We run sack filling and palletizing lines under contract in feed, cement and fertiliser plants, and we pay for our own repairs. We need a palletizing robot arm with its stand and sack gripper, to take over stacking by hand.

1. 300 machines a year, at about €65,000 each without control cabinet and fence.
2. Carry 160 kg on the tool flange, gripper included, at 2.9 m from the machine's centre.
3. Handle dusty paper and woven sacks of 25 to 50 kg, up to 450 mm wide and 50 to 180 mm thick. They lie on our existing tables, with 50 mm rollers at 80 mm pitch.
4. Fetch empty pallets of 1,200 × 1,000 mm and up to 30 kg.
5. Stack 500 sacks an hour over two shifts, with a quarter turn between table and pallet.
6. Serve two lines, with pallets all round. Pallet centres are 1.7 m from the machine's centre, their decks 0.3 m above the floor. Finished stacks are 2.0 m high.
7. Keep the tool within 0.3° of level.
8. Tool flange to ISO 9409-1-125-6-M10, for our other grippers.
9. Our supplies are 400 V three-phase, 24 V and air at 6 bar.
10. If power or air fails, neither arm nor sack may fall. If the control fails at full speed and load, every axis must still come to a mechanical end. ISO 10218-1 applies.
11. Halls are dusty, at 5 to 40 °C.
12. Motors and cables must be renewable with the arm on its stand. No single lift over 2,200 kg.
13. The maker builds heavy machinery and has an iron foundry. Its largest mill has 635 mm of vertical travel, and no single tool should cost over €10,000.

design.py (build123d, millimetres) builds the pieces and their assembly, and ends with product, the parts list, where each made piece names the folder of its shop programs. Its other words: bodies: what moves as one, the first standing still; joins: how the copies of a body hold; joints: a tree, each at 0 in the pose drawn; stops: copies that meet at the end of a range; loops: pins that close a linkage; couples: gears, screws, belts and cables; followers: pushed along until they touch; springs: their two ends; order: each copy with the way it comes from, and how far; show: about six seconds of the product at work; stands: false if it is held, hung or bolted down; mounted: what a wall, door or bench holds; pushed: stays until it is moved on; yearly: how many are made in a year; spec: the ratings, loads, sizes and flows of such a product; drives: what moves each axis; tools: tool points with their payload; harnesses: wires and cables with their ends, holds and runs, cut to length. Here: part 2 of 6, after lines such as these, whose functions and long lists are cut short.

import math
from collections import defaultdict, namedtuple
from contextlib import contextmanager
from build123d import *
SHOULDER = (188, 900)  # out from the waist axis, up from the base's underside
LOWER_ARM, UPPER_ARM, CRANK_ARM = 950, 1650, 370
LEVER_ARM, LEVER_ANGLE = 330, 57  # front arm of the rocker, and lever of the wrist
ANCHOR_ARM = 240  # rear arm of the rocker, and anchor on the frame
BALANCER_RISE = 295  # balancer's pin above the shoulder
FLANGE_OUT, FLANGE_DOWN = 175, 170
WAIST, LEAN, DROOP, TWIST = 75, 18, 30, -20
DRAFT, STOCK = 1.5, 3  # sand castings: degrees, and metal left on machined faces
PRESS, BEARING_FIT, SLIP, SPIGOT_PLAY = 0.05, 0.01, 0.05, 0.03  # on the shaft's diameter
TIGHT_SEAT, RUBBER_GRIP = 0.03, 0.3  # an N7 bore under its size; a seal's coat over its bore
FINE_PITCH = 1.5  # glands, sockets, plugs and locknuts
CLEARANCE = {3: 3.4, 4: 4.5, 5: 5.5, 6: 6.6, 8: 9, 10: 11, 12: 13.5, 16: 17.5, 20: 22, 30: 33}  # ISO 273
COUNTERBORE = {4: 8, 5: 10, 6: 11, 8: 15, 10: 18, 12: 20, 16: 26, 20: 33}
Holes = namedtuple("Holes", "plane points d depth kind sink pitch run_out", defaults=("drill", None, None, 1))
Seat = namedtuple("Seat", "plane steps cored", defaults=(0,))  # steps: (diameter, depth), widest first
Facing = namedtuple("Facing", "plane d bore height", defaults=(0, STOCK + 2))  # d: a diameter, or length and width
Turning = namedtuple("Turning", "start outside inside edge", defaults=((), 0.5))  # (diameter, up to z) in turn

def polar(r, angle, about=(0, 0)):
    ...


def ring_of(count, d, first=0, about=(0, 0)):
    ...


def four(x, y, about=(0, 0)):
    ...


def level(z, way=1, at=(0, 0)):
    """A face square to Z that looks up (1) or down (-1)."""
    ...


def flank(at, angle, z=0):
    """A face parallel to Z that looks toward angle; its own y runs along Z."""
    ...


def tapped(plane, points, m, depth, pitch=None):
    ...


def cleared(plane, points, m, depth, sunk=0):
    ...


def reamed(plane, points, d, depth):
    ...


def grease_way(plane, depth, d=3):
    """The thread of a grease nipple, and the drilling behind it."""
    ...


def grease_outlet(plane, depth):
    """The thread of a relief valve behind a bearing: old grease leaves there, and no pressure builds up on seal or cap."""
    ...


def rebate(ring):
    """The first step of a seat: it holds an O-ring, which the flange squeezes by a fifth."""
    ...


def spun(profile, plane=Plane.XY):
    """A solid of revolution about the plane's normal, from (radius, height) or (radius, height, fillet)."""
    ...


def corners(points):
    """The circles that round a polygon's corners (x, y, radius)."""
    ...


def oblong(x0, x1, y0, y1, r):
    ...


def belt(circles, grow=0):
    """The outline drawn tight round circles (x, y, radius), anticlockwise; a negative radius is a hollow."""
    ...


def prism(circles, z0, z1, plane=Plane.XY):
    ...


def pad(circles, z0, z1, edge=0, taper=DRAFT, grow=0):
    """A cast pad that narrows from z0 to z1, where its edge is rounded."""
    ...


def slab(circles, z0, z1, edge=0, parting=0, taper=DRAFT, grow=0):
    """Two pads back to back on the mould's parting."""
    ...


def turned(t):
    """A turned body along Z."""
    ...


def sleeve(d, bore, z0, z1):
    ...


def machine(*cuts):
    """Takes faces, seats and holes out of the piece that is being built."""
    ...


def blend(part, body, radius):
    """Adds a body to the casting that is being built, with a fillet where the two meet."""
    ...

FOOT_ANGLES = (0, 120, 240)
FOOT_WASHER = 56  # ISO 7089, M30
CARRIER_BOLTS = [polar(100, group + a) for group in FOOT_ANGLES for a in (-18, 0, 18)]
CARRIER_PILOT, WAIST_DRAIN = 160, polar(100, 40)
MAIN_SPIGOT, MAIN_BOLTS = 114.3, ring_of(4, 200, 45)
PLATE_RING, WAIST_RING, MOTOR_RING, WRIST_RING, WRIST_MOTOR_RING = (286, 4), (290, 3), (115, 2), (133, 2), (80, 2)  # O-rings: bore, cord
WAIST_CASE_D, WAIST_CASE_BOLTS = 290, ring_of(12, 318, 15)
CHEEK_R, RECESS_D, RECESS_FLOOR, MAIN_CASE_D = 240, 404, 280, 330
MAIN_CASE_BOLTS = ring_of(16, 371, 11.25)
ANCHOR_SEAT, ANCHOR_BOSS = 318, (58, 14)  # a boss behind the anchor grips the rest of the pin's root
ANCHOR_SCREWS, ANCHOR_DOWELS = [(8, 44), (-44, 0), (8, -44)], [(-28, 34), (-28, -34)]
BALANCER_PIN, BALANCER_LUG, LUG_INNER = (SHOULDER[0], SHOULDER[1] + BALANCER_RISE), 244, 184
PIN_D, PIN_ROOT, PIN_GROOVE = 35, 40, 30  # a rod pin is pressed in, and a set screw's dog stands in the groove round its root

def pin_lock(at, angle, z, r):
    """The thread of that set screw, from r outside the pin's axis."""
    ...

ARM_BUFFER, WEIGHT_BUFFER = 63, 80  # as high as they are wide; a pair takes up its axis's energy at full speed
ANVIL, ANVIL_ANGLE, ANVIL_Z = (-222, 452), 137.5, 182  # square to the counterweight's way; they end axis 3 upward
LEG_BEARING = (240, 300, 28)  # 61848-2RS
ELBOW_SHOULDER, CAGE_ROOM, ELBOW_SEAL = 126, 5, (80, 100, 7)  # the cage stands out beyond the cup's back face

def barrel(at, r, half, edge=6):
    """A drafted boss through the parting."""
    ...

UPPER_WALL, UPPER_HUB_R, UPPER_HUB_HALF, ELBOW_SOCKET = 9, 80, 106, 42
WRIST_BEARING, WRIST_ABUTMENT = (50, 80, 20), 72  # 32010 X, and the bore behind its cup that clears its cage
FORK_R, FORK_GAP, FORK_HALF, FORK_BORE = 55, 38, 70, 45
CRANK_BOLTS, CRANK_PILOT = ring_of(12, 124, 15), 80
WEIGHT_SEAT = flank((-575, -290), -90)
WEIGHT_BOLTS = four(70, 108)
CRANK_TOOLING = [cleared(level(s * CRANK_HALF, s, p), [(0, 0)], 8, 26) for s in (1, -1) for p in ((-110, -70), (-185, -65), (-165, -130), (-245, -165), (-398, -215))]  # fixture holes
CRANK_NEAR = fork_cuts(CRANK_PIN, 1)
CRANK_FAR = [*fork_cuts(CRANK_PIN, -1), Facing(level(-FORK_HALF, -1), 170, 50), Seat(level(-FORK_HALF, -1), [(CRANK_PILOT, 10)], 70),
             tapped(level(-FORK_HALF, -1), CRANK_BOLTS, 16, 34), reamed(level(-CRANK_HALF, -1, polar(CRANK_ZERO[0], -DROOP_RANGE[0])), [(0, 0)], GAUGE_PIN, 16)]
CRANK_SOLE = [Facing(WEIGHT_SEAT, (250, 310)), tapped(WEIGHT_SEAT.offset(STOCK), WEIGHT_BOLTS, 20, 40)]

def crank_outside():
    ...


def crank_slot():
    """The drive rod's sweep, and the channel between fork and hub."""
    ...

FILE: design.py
def make_crank():
    with BuildPart() as part:
        add(crank_outside())
        add([crank_slot(), sleeve(70, 0, -100, 100)], mode=Mode.SUBTRACT)
        machine(*CRANK_TOOLING, *CRANK_SOLE, *CRANK_NEAR, *CRANK_FAR)
    return part.part


WEIGHT_TOP, WEIGHT_UNDER, WEIGHT_HALF = 16, -164, 344  # Z up from its seat, X forward from the seat's middle
WEIGHT_PARTING = -30
WEIGHT_CUTS = [Facing(level(0), (236, 300), 0, WEIGHT_TOP + 5)]
WEIGHT_TOOLING = [cleared(level(z, way), four(70, 256), 10, 93) for z, way in ((WEIGHT_TOP, 1), (WEIGHT_UNDER, -1))]  # fixture holes
WEIGHT_HOLES = [cleared(level(WEIGHT_UNDER, -1), WEIGHT_BOLTS, 20, 171, 36)]
WEIGHT_BUFFERS = [Plane((ANVIL[0] - SHOULDER[0] - WEIGHT_SEAT.origin.X, s * ANVIL_Z, ANVIL[1] - SHOULDER[1] - WEIGHT_SEAT.origin.Y), (0, 1, 0),
                        Plane.XZ.from_local_coords(polar(-1, ANVIL_ANGLE))).offset(-WEIGHT_BUFFER - 3) for s in (1, -1)]  # in pockets
WEIGHT_THREADS = [tapped(face, [(0, 0)], 12, 22) for face in WEIGHT_BUFFERS]


def buffer_pocket(face):
    y, half = face.origin.Y, WEIGHT_BUFFER / 2 + 10
    return pad(oblong(20, 220, y - half, y + half, 8), WEIGHT_UNDER - 1, WEIGHT_TOP).split(face)


def counterweight_casting():
    plan = [(168, -WEIGHT_HALF, 26), (168, -150, 26), (118, -60, 90), (118, 60, 90), (168, 150, 26), (168, WEIGHT_HALF, 26),
            (-50, WEIGHT_HALF, 180), (-250, 105, 220), (-250, -105, 220), (-50, -WEIGHT_HALF, 180)]
    with BuildPart() as part:
        add([pad(corners(plan), WEIGHT_PARTING, WEIGHT_TOP, 14, 3), pad(corners(plan), WEIGHT_PARTING, WEIGHT_UNDER, 10, 7)])
        add(pad(oblong(-150, 220, -182, 182, 30), WEIGHT_TOP + 1, -3, 0, 10), mode=Mode.SUBTRACT)
        add(pad(oblong(-108, 104, -144, 144, 12), -4, STOCK, 0, 5))
        add(pad(oblong(-300, -130, -46, 46, 12), WEIGHT_TOP + 1, -14, 6, 8), mode=Mode.SUBTRACT)  # the drive rod's groove
        add([pad(oblong(-300, -215, -36, 36, 16), WEIGHT_PARTING, z, 0, -taper) for z, taper in ((WEIGHT_UNDER - 1, 7), (WEIGHT_TOP, 3))], mode=Mode.SUBTRACT)  # it runs on round the tip
        add([buffer_pocket(face) for face in WEIGHT_BUFFERS], mode=Mode.SUBTRACT)
    return part.part


def make_counterweight():
    with BuildPart() as part:
        add(counterweight_casting())
        machine(*WEIGHT_TOOLING, *WEIGHT_THREADS, *WEIGHT_HOLES, *WEIGHT_CUTS)
    return part.part


# ---------------------------------------------------------------- drive rod and rocker
ROD_BEARING = (PIN_D, 62, 18)  # 32007 X
EYE_D, EYE_HALF, EYE_RIB = 100, 33, 4  # the rib between two bearings is twice this: the room that each cage needs behind its cup
CONE_BACK = EYE_RIB + ROD_BEARING[2]  # from an eye's middle
ROD_TOOLING = cleared(level(17), [(x, 0) for x in (115, LOWER_ARM / 2, LOWER_ARM - 115)], 8, 36)  # fixture holes
EYE_BORES = [(ROD_BEARING[1] - TIGHT_SEAT, EYE_HALF - EYE_RIB), (55, EYE_HALF + 1)]
ROD_NIPPLES = [flank(polar(EYE_D / 2 + 3, a, (x, 0)), a) for x, a in ((0, 62), (LOWER_ARM, 90))]
EYE_OUTLET = 21  # from an eye's middle, between cup and seal
ROD_OUTLETS = [Plane(Pos(0, 0, s * EYE_OUTLET) * face.offset(-0.4).location) for face in ROD_NIPPLES for s in (1, -1)]
ROD_GREASE = [holes for face in ROD_NIPPLES for holes in grease_way(face, 28)] + [holes for face in ROD_OUTLETS for holes in grease_outlet(face, 24)]


def rod_cuts(side):
    faces = [level(side * EYE_HALF, side, (x, 0)) for x in (0, LOWER_ARM)]
    return [cut for face in faces for cut in (Facing(face, EYE_D + 12), Seat(face, EYE_BORES))]


def drive_rod_casting():
    shank = corners([(20, -42, 10), (150, -33, 200), (LOWER_ARM - 150, -33, 200), (LOWER_ARM - 20, -42, 10),
                     (LOWER_ARM - 20, 42, 10), (LOWER_ARM - 150, 33, 200), (150, 33, 200), (20, 42, 10)])
    with BuildPart() as part:
        add(slab(shank, -28, 28, 6))
        add([Rot(0, 0, 180) * barrel((0, 0), EYE_D / 2 + 3, EYE_HALF + STOCK), barrel((LOWER_ARM, 0), EYE_D / 2 + 3, EYE_HALF + STOCK)])
        add([pad([(110, 0, 20), (LOWER_ARM - 110, 0, 20)], s * 29, s * 17, 5, 10) for s in (1, -1)], mode=Mode.SUBTRACT)
    return part.part


def make_drive_rod():
    with BuildPart() as part:
        add(drive_rod_casting())
        machine(ROD_TOOLING, *ROD_GREASE, *rod_cuts(1), *rod_cuts(-1))
    return part.part


LEVER_PIN, ROCKER_PIN = polar(LEVER_ARM, LEVER_ANGLE), (-ANCHOR_ARM, 0)
PIN_STANDOFF = EYE_HALF + 4  # from a pin's seat to the middle of its eye
UPPER_ROD_Z, LOWER_ROD_Z = 150, 382
ROCKER_IN, ROCKER_MID, ROCKER_OUT = UPPER_ROD_Z + PIN_STANDOFF, 210, 267
ROCKER_RIB = 221
ROCKER_WEB = (191, 247)  # deep, so that it gives little under the lower rod's pull
ROCKER_TIP = LOWER_ROD_Z - PIN_STANDOFF
ROCKER_TOOLING = cleared(level(ROCKER_WEB[1]), [(-150, -25), (80, 50), (130, 215), (-130, 90)], 8, 62)  # fixture holes
ROCKER_FAR = [Facing(level(ROCKER_IN, -1), 130), Seat(level(ROCKER_IN, -1), [(WRIST_BEARING[1] - TIGHT_SEAT, ROCKER_RIB - EYE_RIB - ROCKER_IN), (WRIST_ABUTMENT, 42)], 64),
              Facing(level(ROCKER_IN, -1, LEVER_PIN), 90), Seat(level(ROCKER_IN, -1, LEVER_PIN), [(PIN_D, PIN_ROOT + 1)])]
ROCKER_NEAR = [Facing(level(ROCKER_OUT), 120), Seat(level(ROCKER_OUT), [(WRIST_BEARING[1] - TIGHT_SEAT, ROCKER_OUT - ROCKER_RIB - EYE_RIB)], 64),
               Facing(level(ROCKER_TIP, 1, ROCKER_PIN), 80), Seat(level(ROCKER_TIP, 1, ROCKER_PIN), [(PIN_D, PIN_ROOT + 1)])]
ROCKER_LOCKS = [pin_lock(LEVER_PIN, 45, ROCKER_IN + PIN_ROOT / 2, 44), pin_lock(ROCKER_PIN, 180, ROCKER_TIP - PIN_ROOT / 2, 32)]
ROCKER_NIPPLE = flank(polar(67.9, -60), -60, ROCKER_RIB)
ROCKER_OUTLETS = [flank(polar(r, -60), -60, z) for r, z in ((67.8, ROCKER_IN + 11), (53, ROCKER_OUT - 12))]
ROCKER_HOLES = [ROCKER_TOOLING, *ROCKER_LOCKS, *grease_way(ROCKER_NIPPLE, 33), *[holes for face in ROCKER_OUTLETS for holes in grease_outlet(face, 30)]]


def rocker_casting():
    opening = [(-85, 62, 10), (5, 92, 10), (66, 156, 10)]
    with BuildPart() as part:
        add(slab([(0, 0, 68), (*LEVER_PIN, 44), (*ROCKER_PIN, 54)], *ROCKER_WEB, 6, ROCKER_MID))
        blend(part, spun([(0, ROCKER_MID), (54, ROCKER_MID), (52, ROCKER_OUT + STOCK, 5), (0, ROCKER_OUT + STOCK)]), 3)
        blend(part, spun([(0, ROCKER_MID), (40, ROCKER_MID), (29, ROCKER_TIP + STOCK), (0, ROCKER_TIP + STOCK)], level(0, 1, ROCKER_PIN)), 6)
        for at, r in (((0, 0), 56), (LEVER_PIN, 34)):
            add(spun([(0, ROCKER_MID), (r + 1, ROCKER_MID), (r, ROCKER_IN - STOCK), (0, ROCKER_IN - STOCK)], level(0, 1, at)))
        add(spun([(0, ROCKER_IN - 5), (33, ROCKER_IN - 5), (32, ROCKER_MID), (34, ROCKER_OUT + 5), (0, ROCKER_OUT + 5)]), mode=Mode.SUBTRACT)
        add([pad(opening, ROCKER_MID, z, 0, -5) for z in (ROCKER_WEB[1] + 1, ROCKER_WEB[0] - 1)], mode=Mode.SUBTRACT)
    return part.part


def make_rocker():
    with BuildPart() as part:
        add(rocker_casting())
        machine(*ROCKER_HOLES, *ROCKER_FAR, *ROCKER_NEAR)
    return part.part


# ---------------------------------------------------------------- wrist housing: X forward and Y up from its pivot
WRIST_GAP, WRIST_SIDE, WRIST_HALF = 72, 104, UPPER_ROD_Z - PIN_STANDOFF
WRIST_UNDER, WRIST_MOTOR_SEAT, WRIST_RIM, WRIST_ROOF = -108, -52, 30, 27
WRIST_PIN_D, WRIST_CASE_D, WRIST_SPIGOT = 60, 133, 80
WRIST_CASE_BOLTS, WRIST_MOTOR_BOLTS = ring_of(12, 147, 15), ring_of(4, 115, 45)
WRIST_AXIS = Plane((FLANGE_OUT, 0, 0), (1, 0, 0), (0, 1, 0))
WRIST_LID, WRIST_LID_SCREWS = (222, 2), ring_of(3, 84, 90)
WRIST_PLUGS = [flank((FLANGE_OUT + s * 94, -80), 90 - 90 * s) for s in (1, -1)]  # grease in and out
WRIST_CLIP, LEVER_CLIP, NOSE_CLIP = level(-116, -1, (88, -8)), level(WRIST_GAP, -1, (190, 205)), flank((329, 22), -5, 24)
WRIST_TOOLING = cleared(level(WRIST_SIDE), [(140, 130), (74, 62)], 6, 38)  # fixture holes
WRIST_MARK = Holes(flank((FLANGE_OUT + 89, WRIST_UNDER + 6), 0), [(0, 0)], 3, 2)  # stands over the flange's mark at the zero of axis 4
WRIST_HOLES = [*[tapped(face, [(0, 0)], 16, 38, FINE_PITCH) for face in WRIST_PLUGS], WRIST_TOOLING, WRIST_MARK,
               tapped(WRIST_CLIP, [(0, 0)], 6, 14), tapped(LEVER_CLIP, [(0, 0)], 6, 35), tapped(NOSE_CLIP, [(0, 0)], 6, 22)]
WRIST_NEAR = [Facing(level(WRIST_HALF), 104), Seat(level(WRIST_HALF), [(WRIST_PIN_D, 44)]),
              Facing(level(WRIST_HALF, 1, LEVER_PIN), 76), Seat(level(WRIST_HALF, 1, LEVER_PIN), [(FORK_BORE, 44)]),
              Facing(level(WRIST_HALF - 5, 1, WRIST_LID), 110, 50), tapped(level(WRIST_HALF - 5, 1, WRIST_LID), WRIST_LID_SCREWS, 6, 13)]
WRIST_FAR = [Facing(level(-WRIST_HALF, -1), 104), Seat(level(-WRIST_HALF, -1), [(78, 15), (WRIST_PIN_D, 44)])]
WRIST_BELOW = [Facing(flank((FLANGE_OUT, WRIST_UNDER), -90), 190, 100), Seat(flank((FLANGE_OUT, WRIST_UNDER), -90), [rebate(WRIST_RING), (WRIST_CASE_D, 22)], 122),
               tapped(flank((FLANGE_OUT, WRIST_UNDER), -90), WRIST_CASE_BOLTS, 6, 18)]
WRIST_ABOVE = [Facing(WRIST_AXIS.offset(WRIST_MOTOR_SEAT), 136, 60), Seat(WRIST_AXIS.offset(WRIST_MOTOR_SEAT), [rebate(WRIST_MOTOR_RING), (WRIST_SPIGOT, WRIST_ROOF + 2)], 70),
               tapped(WRIST_AXIS.offset(WRIST_MOTOR_SEAT), WRIST_MOTOR_BOLTS, 8, 18)]


def wrist_middle():
    with BuildPart() as part:
        add(spun([(0, WRIST_UNDER - STOCK), (86, WRIST_UNDER - STOCK), (92, -92, 10), (92, WRIST_RIM, 5), (0, WRIST_RIM)], WRIST_AXIS))
        add(slab([(215, -12, 44), (280, -12, 44), (290, 52, 40), (215, 52, 40)], -WRIST_GAP + 2, WRIST_GAP - 2, 26))
    return part.part


def wrist_outside():
    lower = [(0, 0, 52), (110, -22, 40), (236, -14, 50)]
    with BuildPart() as part:
        add(wrist_middle())
        add(pad([*lower, (*LEVER_PIN, 43), (22, 84, -30)], WRIST_GAP, WRIST_SIDE, 10))
        add(pad([*lower, (240, 6, 38)], -WRIST_GAP, -WRIST_SIDE, 10))
        for at, r, top in (((0, 0), 46, WRIST_HALF), ((0, 0), 46, -WRIST_HALF), (LEVER_PIN, 33, WRIST_HALF), (WRIST_LID, 52, WRIST_HALF - 5)):
            add(spun([(0, WRIST_GAP + 6), (r + 1, WRIST_GAP + 6), (r, abs(top) + STOCK), (0, abs(top) + STOCK)], level(0, math.copysign(1, top), at)))
        add(spun([(0, 0), (13, 0, 2), (15, -20), (0, -20)], WRIST_CLIP))
        add([spun([(0, 0), (14, 0), (16, -8), (0, -8)], face) for face in WRIST_PLUGS])
        add(spun([(0, 0), (13, 0, 1), (15, -9), (0, -9)], NOSE_CLIP))
    return part.part


def wrist_room():
    """Gear case, motor well and the hollow nose."""
    with BuildPart() as part:
        add(spun([(0, WRIST_UNDER - 20), (61, WRIST_UNDER - 20), (61, WRIST_MOTOR_SEAT - WRIST_ROOF, 3), (35, WRIST_MOTOR_SEAT - WRIST_ROOF), (35, WRIST_MOTOR_SEAT + STOCK),
                  (67, WRIST_MOTOR_SEAT + STOCK), (68, WRIST_MOTOR_SEAT - 2), (79, WRIST_MOTOR_SEAT - 2, 3), (79, 110), (0, 110)], WRIST_AXIS))
        add(slab([(225, -8, 32), (278, -8, 32), (286, 50, 30), (225, 50, 30)], -WRIST_GAP + 14, WRIST_GAP - 14, 16))
        add(prism(oblong(160, 232, WRIST_RIM + 0.5, 108, 3), -WRIST_GAP + 1, WRIST_GAP - 1))
        add(Pos(*WRIST_LID) * sleeve(64, 0, 0, WRIST_HALF + 15))
    return part.part


def make_wrist_housing():
    with BuildPart() as part:
        add(wrist_outside())
        add(wrist_room(), mode=Mode.SUBTRACT)
        machine(*WRIST_HOLES, *WRIST_BELOW, *WRIST_ABOVE, *WRIST_NEAR, *WRIST_FAR)
    return part.part


# ---------------------------------------------------------------- pivots
RELIEF = 3.15  # groove at the end of a thread
SEAL_TRACK = 45
WRIST_PRESS, LEVER_PRESS = 0.09, 0.07  # u6: both pins stay tight in the aluminium housing when it is warm
ROD_NUT, WRIST_NUT, ELBOW_NUT = (PIN_D, 52, 8), (50, 70, 11), (70, 92, 12)  # KM 7, KM 10, KM 14
EYE_FLAT, ROD_TUBE, ROD_WALL = 42.5, 50.8, 4.76
ROD_KNEE, ROD_BEND = (200, 85), 200  # the lower rod is bowed round the shoulder motor
LOWER_ROD_WALL = 12.7  # keeps the bow from giving under load
# The anchor's pin stands a little high and the lower rod is short to match: toward full lean this lifts the wrist's nose, which the load pulls down there
ANCHOR_PIN = (0, 0.5)
LOWER_ROD_SPAN = Vector(polar(LOWER_ARM, 90 - LEAN)) - Vector(ANCHOR_PIN)
LOWER_ROD, LOWER_ROD_ANGLE = LOWER_ROD_SPAN.length, math.degrees(math.atan2(LOWER_ROD_SPAN.Y, LOWER_ROD_SPAN.X))


def thread_end(d, start, end):
    return [(d - 2.6, start + RELIEF), (d, end)]


def drilled(turning, *holes):
    with BuildPart() as part:
        add(turned(turning))
        machine(*holes)
    return part.part


EYE_STEPS = [(SEAL_TRACK, PIN_STANDOFF - CONE_BACK), (PIN_D + BEARING_FIT, 54), *thread_end(PIN_D, 54, 68)]
ROD_PIN = Turning(-PIN_ROOT, [(PIN_D + 0.07, 0), *EYE_STEPS], edge=1)  # its root is u6
ROOT_GROOVE = (PIN_GROOVE, -PIN_ROOT / 2 - 3, -PIN_ROOT / 2 + 3)  # diameter, from, to
SHAFT_LOCK = pin_lock((0, 0), -90, BALANCER_LUG - PIN_ROOT / 2, 32.5)
LEVER_PIN_SHAPE = Turning(-47, [(58, -41), (FORK_BORE + LEVER_PRESS, 0), *EYE_STEPS], edge=1)
FORK_PIN = Turning(-80, [(74, -FORK_HALF), (FORK_BORE + PRESS, -FORK_GAP), (SEAL_TRACK, -CONE_BACK), (PIN_D + BEARING_FIT, 66), *thread_end(PIN_D, 66, 82)], edge=1)
FORK_SLEEVE = Turning(CONE_BACK, [(FORK_BORE - SLIP, 72)], [(35.05, 72)])
WRIST_PIN = Turning(-125, [(92, -WRIST_HALF), (WRIST_PIN_D + WRIST_PRESS, -WRIST_GAP), (WRIST_PIN_D, -56), (50 + BEARING_FIT, 94), *thread_end(50, 94, 112)], edge=1)
WRIST_SLEEVE = Turning(56, [(WRIST_PIN_D - SLIP, 100)], [(50.05, 100)])
ELBOW_SCREW_SEAT = 154
ELBOW_STEPS = [(70 - SLIP, UPPER_HUB_HALF), (ELBOW_SEAL[0], ELBOW_SHOULDER - CAGE_ROOM), (70 + BEARING_FIT, 146), *thread_end(70, 146, 164)]
ROCKER_SHAFT = Turning(66, [*ELBOW_STEPS, (65, 197), (50 + BEARING_FIT, 240), *thread_end(50, 240, 257)], [(22, ELBOW_SCREW_SEAT), (33, 257)], 1)
BALANCER_SHAFT = Turning(66, [*ELBOW_STEPS, (65, BALANCER_LUG)], [(22, ELBOW_SCREW_SEAT), (33, BALANCER_LUG - PIN_ROOT - 1), (PIN_D, BALANCER_LUG)], 1)
ROD_EYE = Turning(-EYE_HALF, [(EYE_D, EYE_HALF)], [(50, EYE_HALF)], 1)
EYE_SEATS = [Seat(level(s * EYE_HALF, s), EYE_BORES, ROD_EYE.inside[0][0]) for s in (1, -1)]  # bored after welding
EYE_NIPPLE = flank(polar(EYE_D / 2, 60), 60)
EYE_OUTLETS = [Plane(Pos(0, 0, s * EYE_OUTLET) * EYE_NIPPLE.location) for s in (1, -1)]
EYE_GREASE = grease_way(EYE_NIPPLE, 26) + [holes for face in EYE_OUTLETS for holes in grease_outlet(face, 21)]
EYE_FACING = Facing(flank((EYE_FLAT, 0), 0), (60, 72), 0, 9)
CRANK_SHAFT = Turning(-8, [(CRANK_PILOT - SLIP, 0), (160, 50), (LEG_BEARING[0] + 2 * BEARING_FIT, 97), (252, 105)], [(70, 95), (CARRIER_PILOT, 105)], 1)
CRANK_SHAFT_HOLES = [tapped(level(105), CARRIER_BOLTS, 16, 39), cleared(level(95), CRANK_BOLTS, 16, 98, 15)]
ANCHOR_THICK = ROCKER_TIP - ANCHOR_SEAT
ANCHOR_OUTLINE = corners([(38, -24, 20), (38, 24, 20), (16, 64, 14), (-34, 52, 24), (-62, 14, 24), (-62, -14, 24), (-34, -52, 24), (16, -64, 14)])
ANCHOR_CUTS = [Seat(level(ANCHOR_THICK, 1, ANCHOR_PIN), [(PIN_D, ANCHOR_THICK + ANCHOR_BOSS[1] + 1)]), cleared(level(ANCHOR_THICK), ANCHOR_SCREWS, 12, ANCHOR_THICK + 1, 13),
               reamed(level(ANCHOR_THICK), ANCHOR_DOWELS, 12, ANCHOR_THICK + 1)]
ANCHOR_LOCK = pin_lock(ANCHOR_PIN, 0, ANCHOR_THICK - PIN_ROOT / 2, 38)


def grooved(turning, d, start, end):
    with BuildPart() as part:
        add(turned(turning))
        add(sleeve(2 * d, d, start, end), mode=Mode.SUBTRACT)
    return part.part


def make_rod_pin():
    return grooved(ROD_PIN, *ROOT_GROOVE)


def make_lever_pin():
    return drilled(LEVER_PIN_SHAPE)


def make_fork_pin():
    return drilled(FORK_PIN)


def make_fork_sleeve():
    return drilled(FORK_SLEEVE)


def make_wrist_pin():
    return drilled(WRIST_PIN)


def make_wrist_sleeve():
    return drilled(WRIST_SLEEVE)


def make_rocker_shaft():
    return drilled(ROCKER_SHAFT)


def make_balancer_shaft():
    return drilled(BALANCER_SHAFT, SHAFT_LOCK)


def make_rod_eye():
    return drilled(ROD_EYE, EYE_FACING, *EYE_GREASE, *EYE_SEATS)


def make_crank_shaft():
    return drilled(CRANK_SHAFT, *CRANK_SHAFT_HOLES)


def make_anchor():
    with BuildPart() as part:
        with BuildSketch():
            add(belt(ANCHOR_OUTLINE))
        extrude(amount=ANCHOR_THICK)
        add(sleeve(ANCHOR_BOSS[0], 0, -ANCHOR_BOSS[1], 0))
        machine(*ANCHOR_CUTS, ANCHOR_LOCK)
    return part.part


def round_stock(d, wall, z0, z1, *holes):
    with BuildPart() as part:
        with BuildSketch(Plane.XY.offset(z0)):
            Circle(d / 2)
            if wall:
                Circle(d / 2 - wall, mode=Mode.SUBTRACT)
        extrude(amount=z1 - z0)
        machine(*holes)
    return part.part


def bent_stock(d, wall, start, heading, first, angle, radius, last):
    """Rod or tube with one bend to the right, in the XY plane."""
    with BuildPart() as part:
        with BuildLine() as path:
            leg = PolarLine(start, first, heading)
            bend = JernArc(leg @ 1, leg % 1, radius, -angle)
            PolarLine(bend @ 1, last, heading - angle)
        with BuildSketch(flank(start, heading)):
            Circle(d / 2)
            if wall:
                Circle(d / 2 - wall, mode=Mode.SUBTRACT)
        sweep(path=path.line)
    return part.part


ROD_VENT = Holes(flank((ROD_TUBE / 2, 0), 0, 120), [(0, 0)], 4, 8)  # lets the air out in welding
KNEE_IN, KNEE_OUT = (math.degrees(math.atan2(ROD_KNEE[1], x)) for x in (ROD_KNEE[0], LOWER_ROD - ROD_KNEE[0]))
KNEE_LEGS = [math.hypot(x, ROD_KNEE[1]) - EYE_FLAT - ROD_BEND * math.tan(math.radians(KNEE_IN + KNEE_OUT) / 2) for x in (ROD_KNEE[0], LOWER_ROD - ROD_KNEE[0])]
LOWER_TUBE = (ROD_TUBE, LOWER_ROD_WALL, polar(EYE_FLAT, KNEE_IN), KNEE_IN, KNEE_LEGS[0], KNEE_IN + KNEE_OUT, ROD_BEND, KNEE_LEGS[1])


def make_upper_rod_tube():
    return round_stock(ROD_TUBE, ROD_WALL, EYE_FLAT, UPPER_ARM - EYE_FLAT, ROD_VENT)


def make_lower_rod_tube():
    return bent_stock(*LOWER_TUBE)


# ---------------------------------------------------------------- balancer: Z from its top eye toward its lower one
CAN_D, CAN_WALL, CAN_START, CAN_END = 203.2, 6.35, 58, 587  # cold-drawn tube
CAN_BORE, HONED_FROM = 191.3, 65  # H9, honed once the head is welded on
CAN_FIT = CAN_BORE - 0.2
PULL_ROD_D, PISTON_HOME = 38.1, 68
# Shot-peened and preset, of opposite hands, and too stout to buckle. Together they pull 4.0 kN upright and 7.2 kN, or 2.1 kN m, at full lean;
# over that stroke of 238 the outer one goes from 420 to 730 MPa, and the inner one from 360 to 700.
Coil = namedtuple("Coil", "wire outer coils free on_piston on_cap")
OUTER_SPRING, INNER_SPRING = Coil(14, 184, 10.5, 800, 18, CAN_END - 26), Coil(12, 152, 12, 710, 23, CAN_END - 31)
OUTER_PILOT, INNER_PILOT = (coil.outer - 2 * coil.wire - 2 for coil in (OUTER_SPRING, INNER_SPRING))
BALANCER_HEAD = Turning(EYE_FLAT, [(120, 48), (CAN_D, CAN_START), (CAN_D - 2 * CAN_WALL - 0.8, 64)], edge=2)
HEAD_VENT = tapped(level(48, -1), [(-76, 0)], 12, 20)  # for the breather; a jack screw in its place holds the springs while the balancer is hung on its pins
BALANCER_PISTON = Turning(0, [(CAN_BORE - 1.8, OUTER_SPRING.on_piston), (OUTER_PILOT, INNER_SPRING.on_piston), (INNER_PILOT, 31), (56, 48)], [(33, 21), (22, 48)], 1)
PISTON_VENTS = Holes(level(0, -1), ring_of(4, 88), 18, 33)
BALANCER_CAP = Turning(CAN_END - 50, [(70, CAN_END - 39), (INNER_PILOT, INNER_SPRING.on_cap), (OUTER_PILOT, OUTER_SPRING.on_cap), (CAN_FIT, CAN_END)], [(44, CAN_END)], 1)
GUIDE_STRIP = 1.55
GUIDE_GROOVE = (CAN_BORE - 2 * GUIDE_STRIP - 0.3, 4, 14)  # on the piston: diameter, from, to
WIPER, BUSH_END = (PULL_ROD_D, 48, 7), CAN_END + 18
BALANCER_BUSH = Turning(CAN_END - 48, [(44 + PRESS, CAN_END), (64, BUSH_END)], [(PULL_ROD_D + 0.12, CAN_END + 2), (42, BUSH_END - WIPER[2]), (WIPER[1], BUSH_END)])
BUSH_NIPPLE = tapped(flank((0, 32), 90, CAN_END + 6), [(0, 0)], 6, 14)
CAN_SCREWS = [flank(polar(CAN_D / 2, a), a, CAN_END - 15) for a in range(0, 360, 60)]
CAN_HOLES = [cleared(face, [(0, 0)], 10, 10) for face in CAN_SCREWS]
CAP_HOLES = [tapped(face.offset((CAN_FIT - CAN_D) / 2), [(0, 0)], 10, 18) for face in CAN_SCREWS]
PULL_ROD = LOWER_ARM - BALANCER_RISE - EYE_FLAT - PISTON_HOME - 48
PULL_ROD_HOLE = tapped(level(0, -1), [(0, 0)], 20, 38)
ELBOW = polar(LOWER_ARM, 90 - LEAN, SHOULDER)
BALANCER_LENGTH = math.dist(ELBOW, BALANCER_PIN)
PISTON_AT = PISTON_HOME + BALANCER_LENGTH - (LOWER_ARM - BALANCER_RISE)


def fitted(coil):
    return coil.on_cap - PISTON_AT - coil.on_piston


def make_balancer_head():
    return drilled(BALANCER_HEAD, HEAD_VENT)


def make_balancer_tube():
    with BuildPart() as part:
        add(round_stock(CAN_D, CAN_WALL, CAN_START, CAN_END, *CAN_HOLES))
        add(sleeve(CAN_BORE, 0, HONED_FROM, CAN_END), mode=Mode.SUBTRACT)
    return part.part


def make_balancer_piston():
    with BuildPart() as part:
        add(grooved(BALANCER_PISTON, *GUIDE_GROOVE))
        machine(PISTON_VENTS)
    return part.part


def make_balancer_cap():
    return drilled(BALANCER_CAP, *CAP_HOLES)


def make_balancer_bush():
    return drilled(BALANCER_BUSH, BUSH_NIPPLE)


def make_guide_strip():
    d, start, end = GUIDE_GROOVE
    return round_stock(d + 2 * GUIDE_STRIP, GUIDE_STRIP, start + 0.15, end - 0.15)


def make_wiper():
    return make_seal(*WIPER)


def make_balancer_rod():
    return round_stock(PULL_ROD_D, 0, 0, PULL_ROD, PULL_ROD_HOLE)


def make_outer_spring():
    return round_stock(OUTER_SPRING.outer, OUTER_SPRING.wire, 0, fitted(OUTER_SPRING))


def make_inner_spring():
    return round_stock(INNER_SPRING.outer, INNER_SPRING.wire, 0, fitted(INNER_SPRING))


# ---------------------------------------------------------------- standard parts
def raceway(size):
    """Both ends of a tapered bearing's outer raceway, as (radius, z)."""
    bore, d, width = size
    return (bore / 2 + 0.29 * (d - bore), 0), (bore / 2 + 0.42 * (d - bore), 0.78 * width)

def make_cup(*size):
    with BuildPart() as part:
        add(spun([*raceway(size), (size[1] / 2, 0.78 * size[2]), (size[1] / 2, 0.6), (size[1] / 2 - 0.6, 0)]))
    return part.part


def make_cone(*size):
    """Inner ring and rollers; its back face is uppermost."""
    bore, d, width = size
    (r0, _), (r1, top) = raceway(size)
    roller, lean = 0.095 * (d - bore), math.degrees(math.atan2(r1 - r0, top))
    with BuildPart() as part:
        add(spun([(bore / 2, 0), (r0 - 1.9 * roller, 0), (r1 - 1.75 * roller, 0.86 * width), (r1 - 1.2 * roller, 0.86 * width),
                  (r1 - 1.2 * roller, width), (bore / 2 + 0.6, width), (bore / 2, width - 0.6)]))
        with PolarLocations(r0, int(2.5 * r0 / roller) - 2):
            add(Rot(0, lean, 0) * Pos(-roller - 0.03, 0) * sleeve(2 * roller, 0, 0.04 * width, 0.74 * width))
    return part.part


def make_outer_ring(bore, d, width):
    with BuildPart() as part:
        add(turned(Turning(0, [(d, width)], [(d - 0.32 * (d - bore), width)], 0.6)))
        with Locations((0, 0, width / 2)):
            Torus((d + bore) / 4, 0.14 * (d - bore) + 0.02, mode=Mode.SUBTRACT)
    return part.part


def make_inner_ring(bore, d, width):
    ball = 0.14 * (d - bore)
    with BuildPart() as part:
        add(turned(Turning(0, [(bore + 0.32 * (d - bore), width)], [(bore, width)], 0.6)))
        with Locations((0, 0, width / 2)), PolarLocations((d + bore) / 4, int(0.48 * (d + bore) / ball), 20):
            Sphere(ball, rotation=(0, 90, 0))
    return part.part


def make_seal(bore, d, width):
    r, rim = bore / 2, (d + RUBBER_GRIP) / 2
    with BuildPart() as part:
        add(spun([(rim, 0), (rim, width), (r + 1, width), (r, 0.3 * width), (r, 0.15 * width), (r + 2.2, 0.15 * width), (r + 2.6, width - 2), (rim - 2, width - 2), (rim - 2, 0)]))
    return part.part


def make_wave_spring(d):
    with BuildPart() as part:
        add(sleeve(d - 0.5, d - 7, 0, WAVE_SPRING))
        for z, first in ((0, 0), (WAVE_SPRING, 60)):
            with Locations((0, 0, z)), PolarLocations(d / 2, 3, first):
                Box(d / 2, d / 3, 2 * WAVE_SPRING - 1, mode=Mode.SUBTRACT)
    return part.part


def make_end_cap(d):
    with BuildPart() as part:
        add(turned(Turning(-7, [(d + RUBBER_GRIP, 0), (d + 14, 4)], [(d - 5, 1), (0, 4)], 1)))
    return part.part


def make_locknut(bore, d, width):
    with BuildPart() as part:
        add(spun([(bore / 2, 0), (d / 2 - 4, 0), (d / 2, 2.5), (d / 2, width), (bore / 2, width)]))
        with PolarLocations(d / 2, 4, 45):
            Box(5, d / 10, 3 * width, mode=Mode.SUBTRACT)
    return part.part


HEADS = {3: (5.5, 2.5), 4: (7, 3), 5: (8.5, 4), 6: (10, 5), 8: (13, 6), 10: (16, 8), 12: (18, 10), 16: (24, 14), 20: (30, 17)}  # ISO 4762
BUTTON_HEADS = {6: (10.5, 4), 8: (14, 5), 10: (17.5, 6)}  # ISO 7380
CLEVIS_SCREWS = {12: (10, 18, 9), 16: (12, 24, 11)}  # shoulder: thread, head's diameter and height
TOOTHED_WASHER, RING_TERMINAL, DOG_SCREW = 0.7, 1, 16
NUTS = {4: (7, 3.2), 6: (10, 5.2), 10: (16, 8.4), 12: (18, 10.8)}  # ISO 4032


def socketed(profile, key, depth):
    with BuildPart() as part:
        add(spun(profile))
        with BuildSketch(Plane.XY.offset(profile[-1][1])):
            RegularPolygon(key / 2, 6, major_radius=False)
        extrude(amount=-depth, mode=Mode.SUBTRACT)
    return part.part


def shank(m, length):
    return [(0, -length), (m / 2 - 0.4, -length), (m / 2, 0.4 - length), (m / 2, 0)]


def make_screw(m, length):
    head, key = HEADS[m]
    return socketed([*shank(m, length), (head / 2, 0), (head / 2, 0.9 * m), (head / 2 - 0.1 * m, m), (0, m)], key, 0.55 * m)


def make_earth_screw():
    return make_screw(6, 12)


def make_button_screw(m, length):
    head, key = BUTTON_HEADS[m]
    return socketed([*shank(m, length), (head / 2, 0), (head / 2, 0.1 * m), (0.42 * head, 0.3 * m), (0.24 * head, 0.55 * m), (0, 0.55 * m)], key, 0.35 * m)


def make_dowel(d, length):
    return drilled(Turning(0, [(d, length)], edge=min(d / 10, 1)))


DIAMOND_ROOTS, DIAMOND_PLAY = {(12, 30): 15, (10, 40): 30}, 0.06  # the pressed length of each size, and the play of its head


def make_diamond_pin(d, length):
    """Its head bears on two lands along X, and gives 0.15 each way along Y."""
    root, land, width = DIAMOND_ROOTS[d, length], 0.2 * d, 0.75 * d
    half = [(d / 2, -land / 2), (d / 2, land / 2), (0, width / 2)]
    with BuildPart() as part:
        add(turned(Turning(0, [(d, root), (d - DIAMOND_PLAY, length)], edge=1)))
        with BuildSketch(Plane.XY.offset(root)):
            Circle(d)
            Polygon(*half, *[(-x, -y) for x, y in half], align=None, mode=Mode.SUBTRACT)
        extrude(amount=length - root, mode=Mode.SUBTRACT)
    return part.part


def make_spring_pin():
    """As closed by its hole."""
    with BuildPart() as part:
        add(turned(Turning(0, [(5, 50)], [(3, 50)], 0.3)))
        with Locations((2, 0)):
            Box(2, 0.6, 110, mode=Mode.SUBTRACT)
    return part.part


def make_clevis_screw(d, length):
    m, head, height = CLEVIS_SCREWS[d]
    r = d / 2 - 0.02
    return socketed([*shank(m, length + m + 3)[:3], (m / 2, -length), (r, -length), (r, 0), (head / 2, 0), (head / 2, height), (0, height)], d / 2, 5)


def make_set_screw():
    return socketed([*shank(6, 6), (0, 0)], 3, 3)


def make_dog_screw():
    return socketed([(0, -DOG_SCREW), (2.75, -DOG_SCREW), (2.75, -12), *shank(8, 12)[1:], (0, 0)], 4, 4)  # ISO 4028 M8 x 16


def make_grease_nipple():
    return with_hexagon([*shank(6, 5.5), (2.4, 0), (2.4, 6), (3.25, 7.5), (2.2, 10), (0, 10)], 7, 0, 3)  # DIN 71412 A M6 x 1


def make_relief_valve():
    return with_hexagon([*shank(6, 5.5), (2.5, 0), (2.5, 5), (3.2, 5), (3.2, 6), (0, 6)], 7, 0, 4)


def make_breather():
    return with_hexagon([*shank(12, 8), (7, 0), (7, 6, 2), (0, 6)], 17, 0, 4)


def make_toothed_washer():
    with BuildPart() as part:
        with BuildSketch():
            Circle(5.5)
            Circle(3.2, mode=Mode.SUBTRACT)
            with PolarLocations(5.5, 12):
                Rectangle(2, 0.8, mode=Mode.SUBTRACT)
        extrude(amount=TOOTHED_WASHER)
    return part.part


def make_grease_plug():
    return socketed([*shank(16, 12), (10.5, 0), (10.5, 3), (0, 3)], 8, 7)  # DIN 908 M16 x 1.5


def make_taper_plug():
    return socketed([*shank(16, 10), (0, 0)], 8, 5)


def hexagon_bolt(m, length, flats, head, washer):
    with BuildPart() as part:
        add(spun([*shank(m, length), (washer / 2, 0), (washer / 2, 4), (0, 4)]))
        with BuildSketch(Plane.XY.offset(4)):
            RegularPolygon(flats / 2, 6, major_radius=False)
        extrude(amount=head)
    return part.part


def make_base_bolt():
    return hexagon_bolt(30, 140, 46, 19, FOOT_WASHER)


def make_floor_anchor():
    return hexagon_bolt(20, PLATE_THICK, 30, 13, 37)


BUFFER_STUD = (12, 18)


def make_buffer(d, height):
    with BuildPart() as part:
        add(spun([*shank(*BUFFER_STUD), (d / 2, 0), (d / 2, height, 4), (0, height)]))
    return part.part


# ---------------------------------------------------------------- servo motors: Z from the mounting face back
Motor = namedtuple("Motor", "name square corner spigot ring bolts bolt flats diagonal bore tie tie_circle lip "
                            "front housing rear brake_end end iron rotor_d core seal bearing rear_bearing bearing_at rear_bearing_at "
                            "tip tip_d key end_screw brake brake_key brake_screw resolver resolver_at rotor_key sockets socket_at lead_r lead_size leads")
MAIN_MOTOR = Motor(
    name="Motor", square=180, corner=224, spigot=(MAIN_SPIGOT - SPIGOT_PLAY, 5), ring=MOTOR_RING, bolts=MAIN_BOLTS, bolt=(12, 40), flats=166, diagonal=176, bore=150, tie=(6, 150, 100), tie_circle=168, lip=4,
    front=22, housing=147, rear=167, brake_end=247, end=257, iron=(40, 131), rotor_d=98, core=40, seal=(35, 52, 7), bearing=(35, 72, 17), rear_bearing=(25, 52, 15),
    bearing_at=7, rear_bearing_at=145, tip=45, tip_d=32, key=(10, 8, 32), end_screw=8, brake=(110, 40), brake_key=(8, 7, 18), brake_screw=(5, 50), resolver=(17, 32, 52, 20), resolver_at=218,
    rotor_key=(10, 8, 40), sockets=((-90, -20), (-90, 20)), socket_at=227, lead_r=65, lead_size="AWG14 PTFE 600 V", leads=(106, 55, 75, 111))
WRIST_MOTOR = Motor(
    name="Wrist motor", square=100, corner=131, spigot=(WRIST_SPIGOT - SLIP, 4), ring=WRIST_MOTOR_RING, bolts=WRIST_MOTOR_BOLTS, bolt=(8, 30), flats=96, diagonal=100, bore=80, tie=(4, 100, 70), tie_circle=93, lip=3,
    front=14, housing=100, rear=114, brake_end=174, end=181, iron=(31, 83), rotor_d=48, core=22, seal=(20, 35, 6), bearing=(20, 42, 12), rear_bearing=(15, 35, 11),
    bearing_at=5, rear_bearing_at=98, tip=32, tip_d=19, key=(6, 6, 22), end_screw=5, brake=(56, 28), brake_key=(5, 5, 16), brake_screw=(3, 35), resolver=(10, 20, 37, 16), resolver_at=152,
    rotor_key=(6, 6, 28), sockets=((-90, 0), (-45, 0)), socket_at=157, lead_r=34, lead_size="AWG20 PTFE 600 V", leads=(70, 32, 46, 70))
SHAFT_COLLAR, WAVE_SPRING = 6, 2  # the second: room for the spring that preloads the bearings
STATOR_STEP, THERMISTOR_ANGLE = 3, -45  # the stator lies against a step in its bore; the thermistor's leads have a hole of their own
STATOR_DOWEL, RESOLVER_DOWEL = (4, 10), (3, 6)  # with the keys in both rotors, they give every motor the same angle between resolver and winding
Key = namedtuple("Key", "shaft width height length at")  # DIN 6885 A


def octagon(m):
    near = m.diagonal / math.sqrt(2) - m.flats / 2
    return corners([(*polar(s * near, a + 90, polar(m.flats / 2, a)), 5) for a in (0, 90, 180, 270) for s in (-1, 1)])


def ties(m, side):
    """The screws of the stator housing (1) and of the brake housing (-1) take every other corner."""
    return ring_of(4, m.tie_circle, side * 26)


def tie_port(m):
    """The screws' ways are extruded, and stray from the turned bore by some tenths."""
    return m.tie[0] + 1.5


def brake_screws(m):
    return ring_of(3, m.brake[0] - 2.6 * m.brake_screw[0], 90)


def front_shield(m):
    return (Turning(-m.spigot[1], [(m.spigot[0], 0), (m.corner, m.front), (m.bore - STATOR_STEP - SLIP, m.front + m.lip)],
                    [(m.seal[1], m.seal[2] - m.spigot[1]), (m.seal[1] - 3, m.bearing_at), (m.bearing[1], m.front + m.lip)]),
            cleared(level(m.front), m.bolts, m.bolt[0], m.front + 1), tapped(level(m.front), ties(m, 1), m.tie[0], m.front + 2))


def rear_shield(m):
    back = m.rear + m.lip
    return (Turning(m.housing - m.lip, [(m.bore - SLIP, m.housing), (round(m.diagonal * 1.06), m.rear), (m.bore - SPIGOT_PLAY, back)],
                    [(m.rear_bearing[1], m.rear_bearing_at + m.rear_bearing[2] + WAVE_SPRING), (m.rear_bearing[1] - 6, back)]),
            cleared(level(m.rear), ties(m, 1), m.tie[0], m.rear - m.housing + 1, m.rear - m.front - m.tie[1] + 2 * m.tie[0]),
            tapped(level(m.rear), ties(m, -1), m.tie[0], m.rear - m.housing + 2),
            tapped(level(back), brake_screws(m), m.brake_screw[0], m.brake_screw[1] - m.brake[1] + 2),
            *[Holes(level(back), [polar(m.lead_r, a)], d, back - m.housing + m.lip + 1) for a, d in ((-90, m.tie[0] + 4), (THERMISTOR_ANGLE, 5))])


def end_plate(m):
    return (Turning(m.resolver_at, [(m.resolver[2] + 8, m.brake_end - m.lip), (m.bore - SPIGOT_PLAY, m.brake_end), (round(m.diagonal * 1.06), m.end)],
                    [(m.resolver[2], m.resolver_at + m.resolver[3]), (m.resolver[1] + 6, m.resolver_at + m.resolver[3] + 3), (0, m.end)]),
            cleared(level(m.end), ties(m, -1), m.tie[0], m.end - m.brake_end + 1, m.tie[0] - 0.5), resolver_dowel(m))


def motor_shaft(m):
    rear_end = m.rear_bearing_at + m.rear_bearing[2]
    return (Turning(-m.tip, [(m.tip_d - 0.02, -SHAFT_COLLAR), (m.bearing[0] + BEARING_FIT, m.bearing_at + m.bearing[2]), (m.core + 3, m.iron[0]), (m.core + 0.03, m.iron[1]),
                             (m.rear_bearing[0] + 5, m.rear_bearing_at), (m.rear_bearing[0] + BEARING_FIT, rear_end), (m.rear_bearing[0] - 1 + 0.02, m.resolver_at),
                             (m.resolver[0] + 0.02, m.resolver_at + m.resolver[3])]),
            tapped(level(-m.tip, -1), [(0, 0)], m.end_screw, 2.5 * m.end_screw))


def socket_faces(m):
    """For power and brake, and for resolver and thermistor."""
    return [flank(polar(aside, a + 90, polar((m.diagonal if a % 90 else m.flats) / 2, a)), a, m.socket_at) for a, aside in m.sockets]


def socket_holes(m):
    return [tapped(face, [(0, 0)], 20, 20, FINE_PITCH) for face in socket_faces(m)]


def gear_key(m):
    return Key(m.tip_d, *m.key, -(m.tip + SHAFT_COLLAR) / 2)


def brake_key(m):
    return Key(m.rear_bearing[0] - 1, *m.brake_key, m.rear + m.lip + 10)


def rotor_key(m):
    return Key(m.core, *m.rotor_key, m.iron[1] - m.rotor_key[2] / 2 - 3)


def resolver_key(m):
    return Key(m.resolver[0], 3, 3, 10, m.resolver_at + m.resolver[3] / 2)


def motor_keys(m):
    return gear_key(m), rotor_key(m), brake_key(m), resolver_key(m)


def stator_dowel(m):
    return reamed(flank((0, -m.flats / 2), -90, m.iron[1] - 10), [(0, 0)], *STATOR_DOWEL)


def resolver_dowel(m):
    return reamed(flank((0, m.resolver[2] / 2 + 4), 90, m.resolver_at + 5), [(0, 0)], *RESOLVER_DOWEL)


def dowel_groove(dowel):
    """Runs along a stator's outside, and takes the dowel's end."""
    return prism(oblong(-dowel.d / 2 - 0.02, dowel.d / 2 + 0.02, -150, 150, 0), -dowel.depth - 0.5, 0, dowel.plane)


def key_seat(key):
    """The keyway's floor; its Y runs along the shaft."""
    return flank((key.shaft / 2 - round(0.6 * key.height * 2) / 2, 0), 0, key.at)


def shaft_key(key):
    with BuildPart() as part:
        with BuildSketch(key_seat(key)):
            SlotOverall(key.length, key.width, rotation=90)
        extrude(amount=key.height)
    return part.part


def hub_keyway(key, z0, z1):
    return prism(oblong(0, key_seat(key).origin.X + key.height + 0.3, -key.width / 2, key.width / 2, 0), z0, z1)


def flatted(features, outline):
    with BuildPart() as part:
        add(turned(features[0]))
        add(prism(outline, -20, 300), mode=Mode.INTERSECT)
        machine(*features[1:])
    return part.part


def motor_flange(m):
    return oblong(-m.square / 2, m.square / 2, -m.square / 2, m.square / 2, 2)


def motor_tube(m, z0, z1, *holes, step_to=0):
    with BuildPart() as part:
        with BuildSketch(Plane.XY.offset(z0)):
            add(belt(octagon(m)))
            Circle(m.bore / 2, mode=Mode.SUBTRACT)
            with Locations(*ties(m, 1), *ties(m, -1)):
                Circle(tie_port(m) / 2, mode=Mode.SUBTRACT)
        extrude(amount=z1 - z0)
        if step_to:
            add(sleeve(m.bore, m.bore - STATOR_STEP, z0, step_to))
        machine(*holes)
    return part.part


def keyed_shaft(m):
    with BuildPart() as part:
        add(drilled(*motor_shaft(m)))
        add([shaft_key(key) for key in motor_keys(m)], mode=Mode.SUBTRACT)
    return part.part


def stator(m):
    """Slotted iron with the end turns of its winding."""
    (z0, z1), inner, turns, outer = m.iron, m.rotor_d / 2 + 1, m.lead_r + 3, (m.bore - 2 * SLIP) / 2
    with BuildPart() as part:
        add(spun([(inner, z0), (inner + 3, z0), (inner + 3, z0 - 11, 3), (turns, z0 - 11, 3), (turns, z0), (outer, z0), (outer, z1), (turns, z1),
                  (turns, z1 + 8, 2), (inner + 3, z1 + 8, 2), (inner + 3, z1), (inner, z1)]))
        with Locations((0, 0, (z0 + z1) / 2)), PolarLocations(inner, 12, 15):
            Box(4, 2, z1 - z0, mode=Mode.SUBTRACT)
        add(dowel_groove(stator_dowel(m)), mode=Mode.SUBTRACT)
    return part.part


def rotor(m):
    with BuildPart() as part:
        add(turned(Turning(m.iron[0], [(m.rotor_d, m.iron[1])], [(m.core, m.iron[1])])))
        with PolarLocations(m.rotor_d / 2, 8, 22.5):
            Box(6, 3, 300, mode=Mode.SUBTRACT)  # gaps between the magnets
        add(hub_keyway(rotor_key(m), *m.iron), mode=Mode.SUBTRACT)
    return part.part


def brake_body(m):
    """Friction plate, armature and coil; the disc runs between the first two."""
    z, (d, length) = m.rear + m.lip, m.brake
    return drilled(Turning(z, [(d, z + length)], [(m.rear_bearing[0] + 15, z + 4), (0.72 * d, z + 11.4), (m.rear_bearing[0] + 15, z + length)]),
                   cleared(level(z + length), brake_screws(m), m.brake_screw[0], length))


def brake_disc(m):
    z = m.rear + m.lip
    with BuildPart() as part:
        add(turned(Turning(z + 0.5, [(m.rear_bearing[0] + 13, z + 4.2), (0.69 * m.brake[0], z + 11.2), (m.rear_bearing[0] + 13, z + 20)], [(m.rear_bearing[0] - 1, z + 20)])))
        add(hub_keyway(brake_key(m), z, z + 20), mode=Mode.SUBTRACT)
    return part.part


def resolver_ring(m, d, bore, groove):
    with BuildPart() as part:
        add(turned(Turning(m.resolver_at, [(d, m.resolver_at + m.resolver[3])], [(bore, m.resolver_at + m.resolver[3])])))
        add(groove, mode=Mode.SUBTRACT)
    return part.part


def resolver_stator(m):
    return resolver_ring(m, m.resolver[2] - SPIGOT_PLAY, m.resolver[1] + 1, dowel_groove(resolver_dowel(m)))


def resolver_rotor(m):
    return resolver_ring(m, m.resolver[1], m.resolver[0], hub_keyway(resolver_key(m), 0, m.end))


def make_motor_front_shield():
    return flatted(front_shield(MAIN_MOTOR), motor_flange(MAIN_MOTOR))


def make_motor_housing():
    return motor_tube(MAIN_MOTOR, MAIN_MOTOR.front, MAIN_MOTOR.housing, stator_dowel(MAIN_MOTOR), step_to=MAIN_MOTOR.iron[0])


def make_motor_rear_shield():
    return flatted(rear_shield(MAIN_MOTOR), octagon(MAIN_MOTOR))


def make_motor_brake_housing():
    return motor_tube(MAIN_MOTOR, MAIN_MOTOR.rear, MAIN_MOTOR.brake_end, *socket_holes(MAIN_MOTOR))


def make_motor_end_plate():
    return flatted(end_plate(MAIN_MOTOR), octagon(MAIN_MOTOR))


def make_motor_shaft():
    return keyed_shaft(MAIN_MOTOR)


def make_motor_key():
    return shaft_key(gear_key(MAIN_MOTOR))


def make_motor_brake_key():
    return shaft_key(brake_key(MAIN_MOTOR))


def make_motor_rotor_key():
    return shaft_key(rotor_key(MAIN_MOTOR))


def make_motor_resolver_key():
    return shaft_key(resolver_key(MAIN_MOTOR))


def make_motor_stator():
    return stator(MAIN_MOTOR)


def make_motor_rotor():
    return rotor(MAIN_MOTOR)


def make_motor_brake():
    return brake_body(MAIN_MOTOR)


def make_motor_brake_disc():
    return brake_disc(MAIN_MOTOR)


def make_motor_resolver():
    return resolver_stator(MAIN_MOTOR)


def make_motor_resolver_rotor():
    return resolver_rotor(MAIN_MOTOR)


def make_wrist_motor_front_shield():
    return flatted(front_shield(WRIST_MOTOR), motor_flange(WRIST_MOTOR))


def make_wrist_motor_housing():
    return motor_tube(WRIST_MOTOR, WRIST_MOTOR.front, WRIST_MOTOR.housing, stator_dowel(WRIST_MOTOR), step_to=WRIST_MOTOR.iron[0])


def make_wrist_motor_rear_shield():
    return flatted(rear_shield(WRIST_MOTOR), octagon(WRIST_MOTOR))


def make_wrist_motor_brake_housing():
    return motor_tube(WRIST_MOTOR, WRIST_MOTOR.rear, WRIST_MOTOR.brake_end, *socket_holes(WRIST_MOTOR))


def make_wrist_motor_end_plate():
    return flatted(end_plate(WRIST_MOTOR), octagon(WRIST_MOTOR))


def make_wrist_motor_shaft():
    return keyed_shaft(WRIST_MOTOR)


def make_wrist_motor_key():
    return shaft_key(gear_key(WRIST_MOTOR))


def make_wrist_motor_brake_key():
    return shaft_key(brake_key(WRIST_MOTOR))


def make_wrist_motor_rotor_key():
    return shaft_key(rotor_key(WRIST_MOTOR))


def make_wrist_motor_resolver_key():
    return shaft_key(resolver_key(WRIST_MOTOR))


def make_wrist_motor_stator():
    return stator(WRIST_MOTOR)


def make_wrist_motor_rotor():
    return rotor(WRIST_MOTOR)


def make_wrist_motor_brake():
    return brake_body(WRIST_MOTOR)


def make_wrist_motor_brake_disc():
    return brake_disc(WRIST_MOTOR)


def make_wrist_motor_resolver():
    return resolver_stator(WRIST_MOTOR)


def make_wrist_motor_resolver_rotor():
    return resolver_rotor(WRIST_MOTOR)


# ---------------------------------------------------------------- cycloidal reducers: Z from the output face toward the motor
Reducer = namedtuple("Reducer", "name case bore hollow length pilot discs cranks crank_d sun ratio pins seal", defaults=(40, None))
# The shoulder's has a spur stage of 13 to 46 teeth before its 52 pins: 1 + 52 x 46 / 13 = 185
MAIN_REDUCER = Reducer("Shoulder reducer", [(15, MAIN_CASE_D - SPIGOT_PLAY), (105, 395), (130, 0)], 280, 0, 92, CARRIER_PILOT, (30, 52, 74), 70, 34, 31, 185, 52)
# The waist's is a gear set without main bearings: the crossed roller ring alone carries the axis, and the discs float along their pins
WAIST_REDUCER = Reducer("Waist reducer", [(12, WAIST_CASE_D), (88, 345), (110, WAIST_CASE_D - SPIGOT_PLAY), (118, 0)], 260, 76, 92, CARRIER_PILOT, (32, 53, 74), 86, 30, 96, 42.17,
                        52, (230, 260, 15))
WRIST_REDUCER = Reducer("Wrist reducer", [(4, WRIST_CASE_D), (22, 159), (42, WRIST_CASE_D - SPIGOT_PLAY), (62, 0)], 118, 0, 52, 50, (24, 32, 40), 30, 14, 18, 81)
PLATE_SCREWS, FLANGE_SCREWS = ring_of(8, 316, 22.5), ring_of(6, 98, 15)
THROUGH_BOLT_SEAT = 76
PLATE_THREADS = tapped(level(MAIN_REDUCER.case[-1][0]), PLATE_SCREWS, 10, 20)
CARRIER_THREADS = tapped(level(0, -1), CARRIER_BOLTS, 16, 30)
DRAIN_THREAD = tapped(level(0, -1, WAIST_DRAIN), [(0, 0)], 16, 14, FINE_PITCH)
FLANGE_THREADS = tapped(level(0, -1), [(x, -y) for x, y in FLANGE_SCREWS], 8, 16)


def pillars(r, gap=0):
    """The carrier's three posts, which pass through windows in both discs."""
    size = r.bore / 280
    return [[(*polar(100 * size, a + turn), 17 * size + gap) for turn in (-19, 0, 19)] for a in FOOT_ANGLES]


def reducer_case(r, *cuts):
    pin = r.bore / 70
    with BuildPart() as part:
        add(turned(Turning(r.case[0][0], [(d, z) for (_, d), (z, _) in zip(r.case, r.case[1:])], [(r.bore, r.case[-1][0])], 1)))
        with Locations((0, 0, r.discs[1])), PolarLocations(r.bore / 2, r.pins, 180 / r.pins):
            Cylinder(pin, r.discs[2] - r.discs[0] + (2 if r.seal else 0))
        machine(*cuts)
    return part.part


def main_bearing_size(r):
    return r.bore - round(r.bore / 7), r.bore, round(r.bore / 20)


def reducer_carrier(r, *holes):
    seat, _, width = main_bearing_size(r)
    low, high = r.discs[0], r.discs[2]
    below = [(r.seal[0], low)] if r.seal else [(r.bore - 0.1, low - width - 0.5), (seat + 6, low - width), (seat, low)]
    above = [(r.seal[0], r.length)] if r.seal else [(seat, high + width), (seat + 6, r.length)]
    with BuildPart() as part:
        add(turned(Turning(-8 if r.pilot > 100 else -4, [(r.pilot - SPIGOT_PLAY, 0), *below], [(r.hollow, low)], 0.5)))
        add(turned(Turning(high, above, [(r.hollow or r.sun + 6, r.length - 12), (90 if r.hollow else r.sun + 6, r.length)], 0.5)))
        add([prism(post, low, high) & sleeve(seat - 2, 0, low, high) for post in pillars(r)])
        with Locations(*[(*p, low - 10) for p in ring_of(3, 2 * r.cranks, 60)]):
            Cylinder(r.crank_d / 2, r.length, align=(Align.CENTER, Align.CENTER, Align.MIN), mode=Mode.SUBTRACT)
        machine(*holes)
    return part.part


def cycloid_disc(r):
    tip, lobe = r.bore / 2 - r.bore / 70 - 0.1, r.bore / 55
    with BuildPart() as part:
        with BuildSketch():
            Circle(tip)
            with PolarLocations(tip + lobe / 3, r.pins - 1, 4):
                Circle(lobe, mode=Mode.SUBTRACT)
            Circle(max(r.hollow, r.sun) / 2 + 2, mode=Mode.SUBTRACT)
            add([belt(post) for post in pillars(r, r.bore / 120)], mode=Mode.SUBTRACT)
            with PolarLocations(r.cranks, 3, 60):
                Circle(r.crank_d / 2 + 3, mode=Mode.SUBTRACT)
        extrude(amount=r.discs[1] - r.discs[0] - 0.5)
    return part.part


def eccentric_shaft(r):
    wheel = 2 * r.cranks - r.sun - 0.3
    return drilled(Turning(r.discs[0] - 10, [(r.crank_d, r.discs[0]), (r.crank_d + 6, r.discs[2]), (r.crank_d, r.length + 2), (wheel, r.length + 2 + round(r.length / 7))]))


def input_gear(m, r, end, seat):
    """In the motor's own frame: a keyed hub with the pinion beyond the shaft's end."""
    with BuildPart() as part:
        add(turned(Turning(end, [(r.sun, -m.tip - 4), (m.tip_d + 14, -SHAFT_COLLAR)],
                           [(COUNTERBORE[m.end_screw], seat), (CLEARANCE[m.end_screw], -m.tip - 0.5), (m.tip_d, -SHAFT_COLLAR)])))
        add(hub_keyway(gear_key(m), -m.tip, 0), mode=Mode.SUBTRACT)
    return part.part


def make_shoulder_reducer_case():
    top = level(MAIN_REDUCER.case[-1][0])
    return reducer_case(MAIN_REDUCER, cleared(top, MAIN_CASE_BOLTS, 12, 25), PLATE_THREADS, Facing(top.offset(-3.2), PLATE_RING[0] + 9.6, PLATE_RING[0] - 1.6))


def make_shoulder_reducer_carrier():
    return reducer_carrier(MAIN_REDUCER, cleared(level(MAIN_REDUCER.length), CARRIER_BOLTS, 16, MAIN_REDUCER.length, MAIN_REDUCER.length - THROUGH_BOLT_SEAT))


def make_shoulder_reducer_input_gear():
    return input_gear(MAIN_MOTOR, MAIN_REDUCER, -67, -55)


def make_waist_reducer_case():
    return reducer_case(WAIST_REDUCER, cleared(level(110), WAIST_CASE_BOLTS, 12, 22))


def make_waist_reducer_carrier():
    return reducer_carrier(WAIST_REDUCER, CARRIER_THREADS, DRAIN_THREAD, Holes(DRAIN_THREAD.plane, [(0, 0)], 10, WAIST_REDUCER.discs[0] + 1), Seat(level(-8, -1), [(90, 10)]))


def make_wrist_reducer_case():
    return reducer_case(WRIST_REDUCER, cleared(level(42), WRIST_CASE_BOLTS, 6, 20), Seat(level(4, -1), [(128, 7)]))


def make_wrist_reducer_carrier():
    return reducer_carrier(WRIST_REDUCER, FLANGE_THREADS)


def make_wrist_reducer_input_gear():
    return input_gear(WRIST_MOTOR, WRIST_REDUCER, -45, -39)


def make_shoulder_reducer_outer_ring():
    return make_outer_ring(*main_bearing_size(MAIN_REDUCER))


def make_shoulder_reducer_inner_ring():
    return make_inner_ring(*main_bearing_size(MAIN_REDUCER))


def make_wrist_reducer_outer_ring():
    return make_outer_ring(*main_bearing_size(WRIST_REDUCER))


def make_wrist_reducer_inner_ring():
    return make_inner_ring(*main_bearing_size(WRIST_REDUCER))


def make_shoulder_reducer_disc():
    return cycloid_disc(MAIN_REDUCER)


def make_shoulder_reducer_eccentric():
    return eccentric_shaft(MAIN_REDUCER)


def make_waist_reducer_disc():
    return cycloid_disc(WAIST_REDUCER)
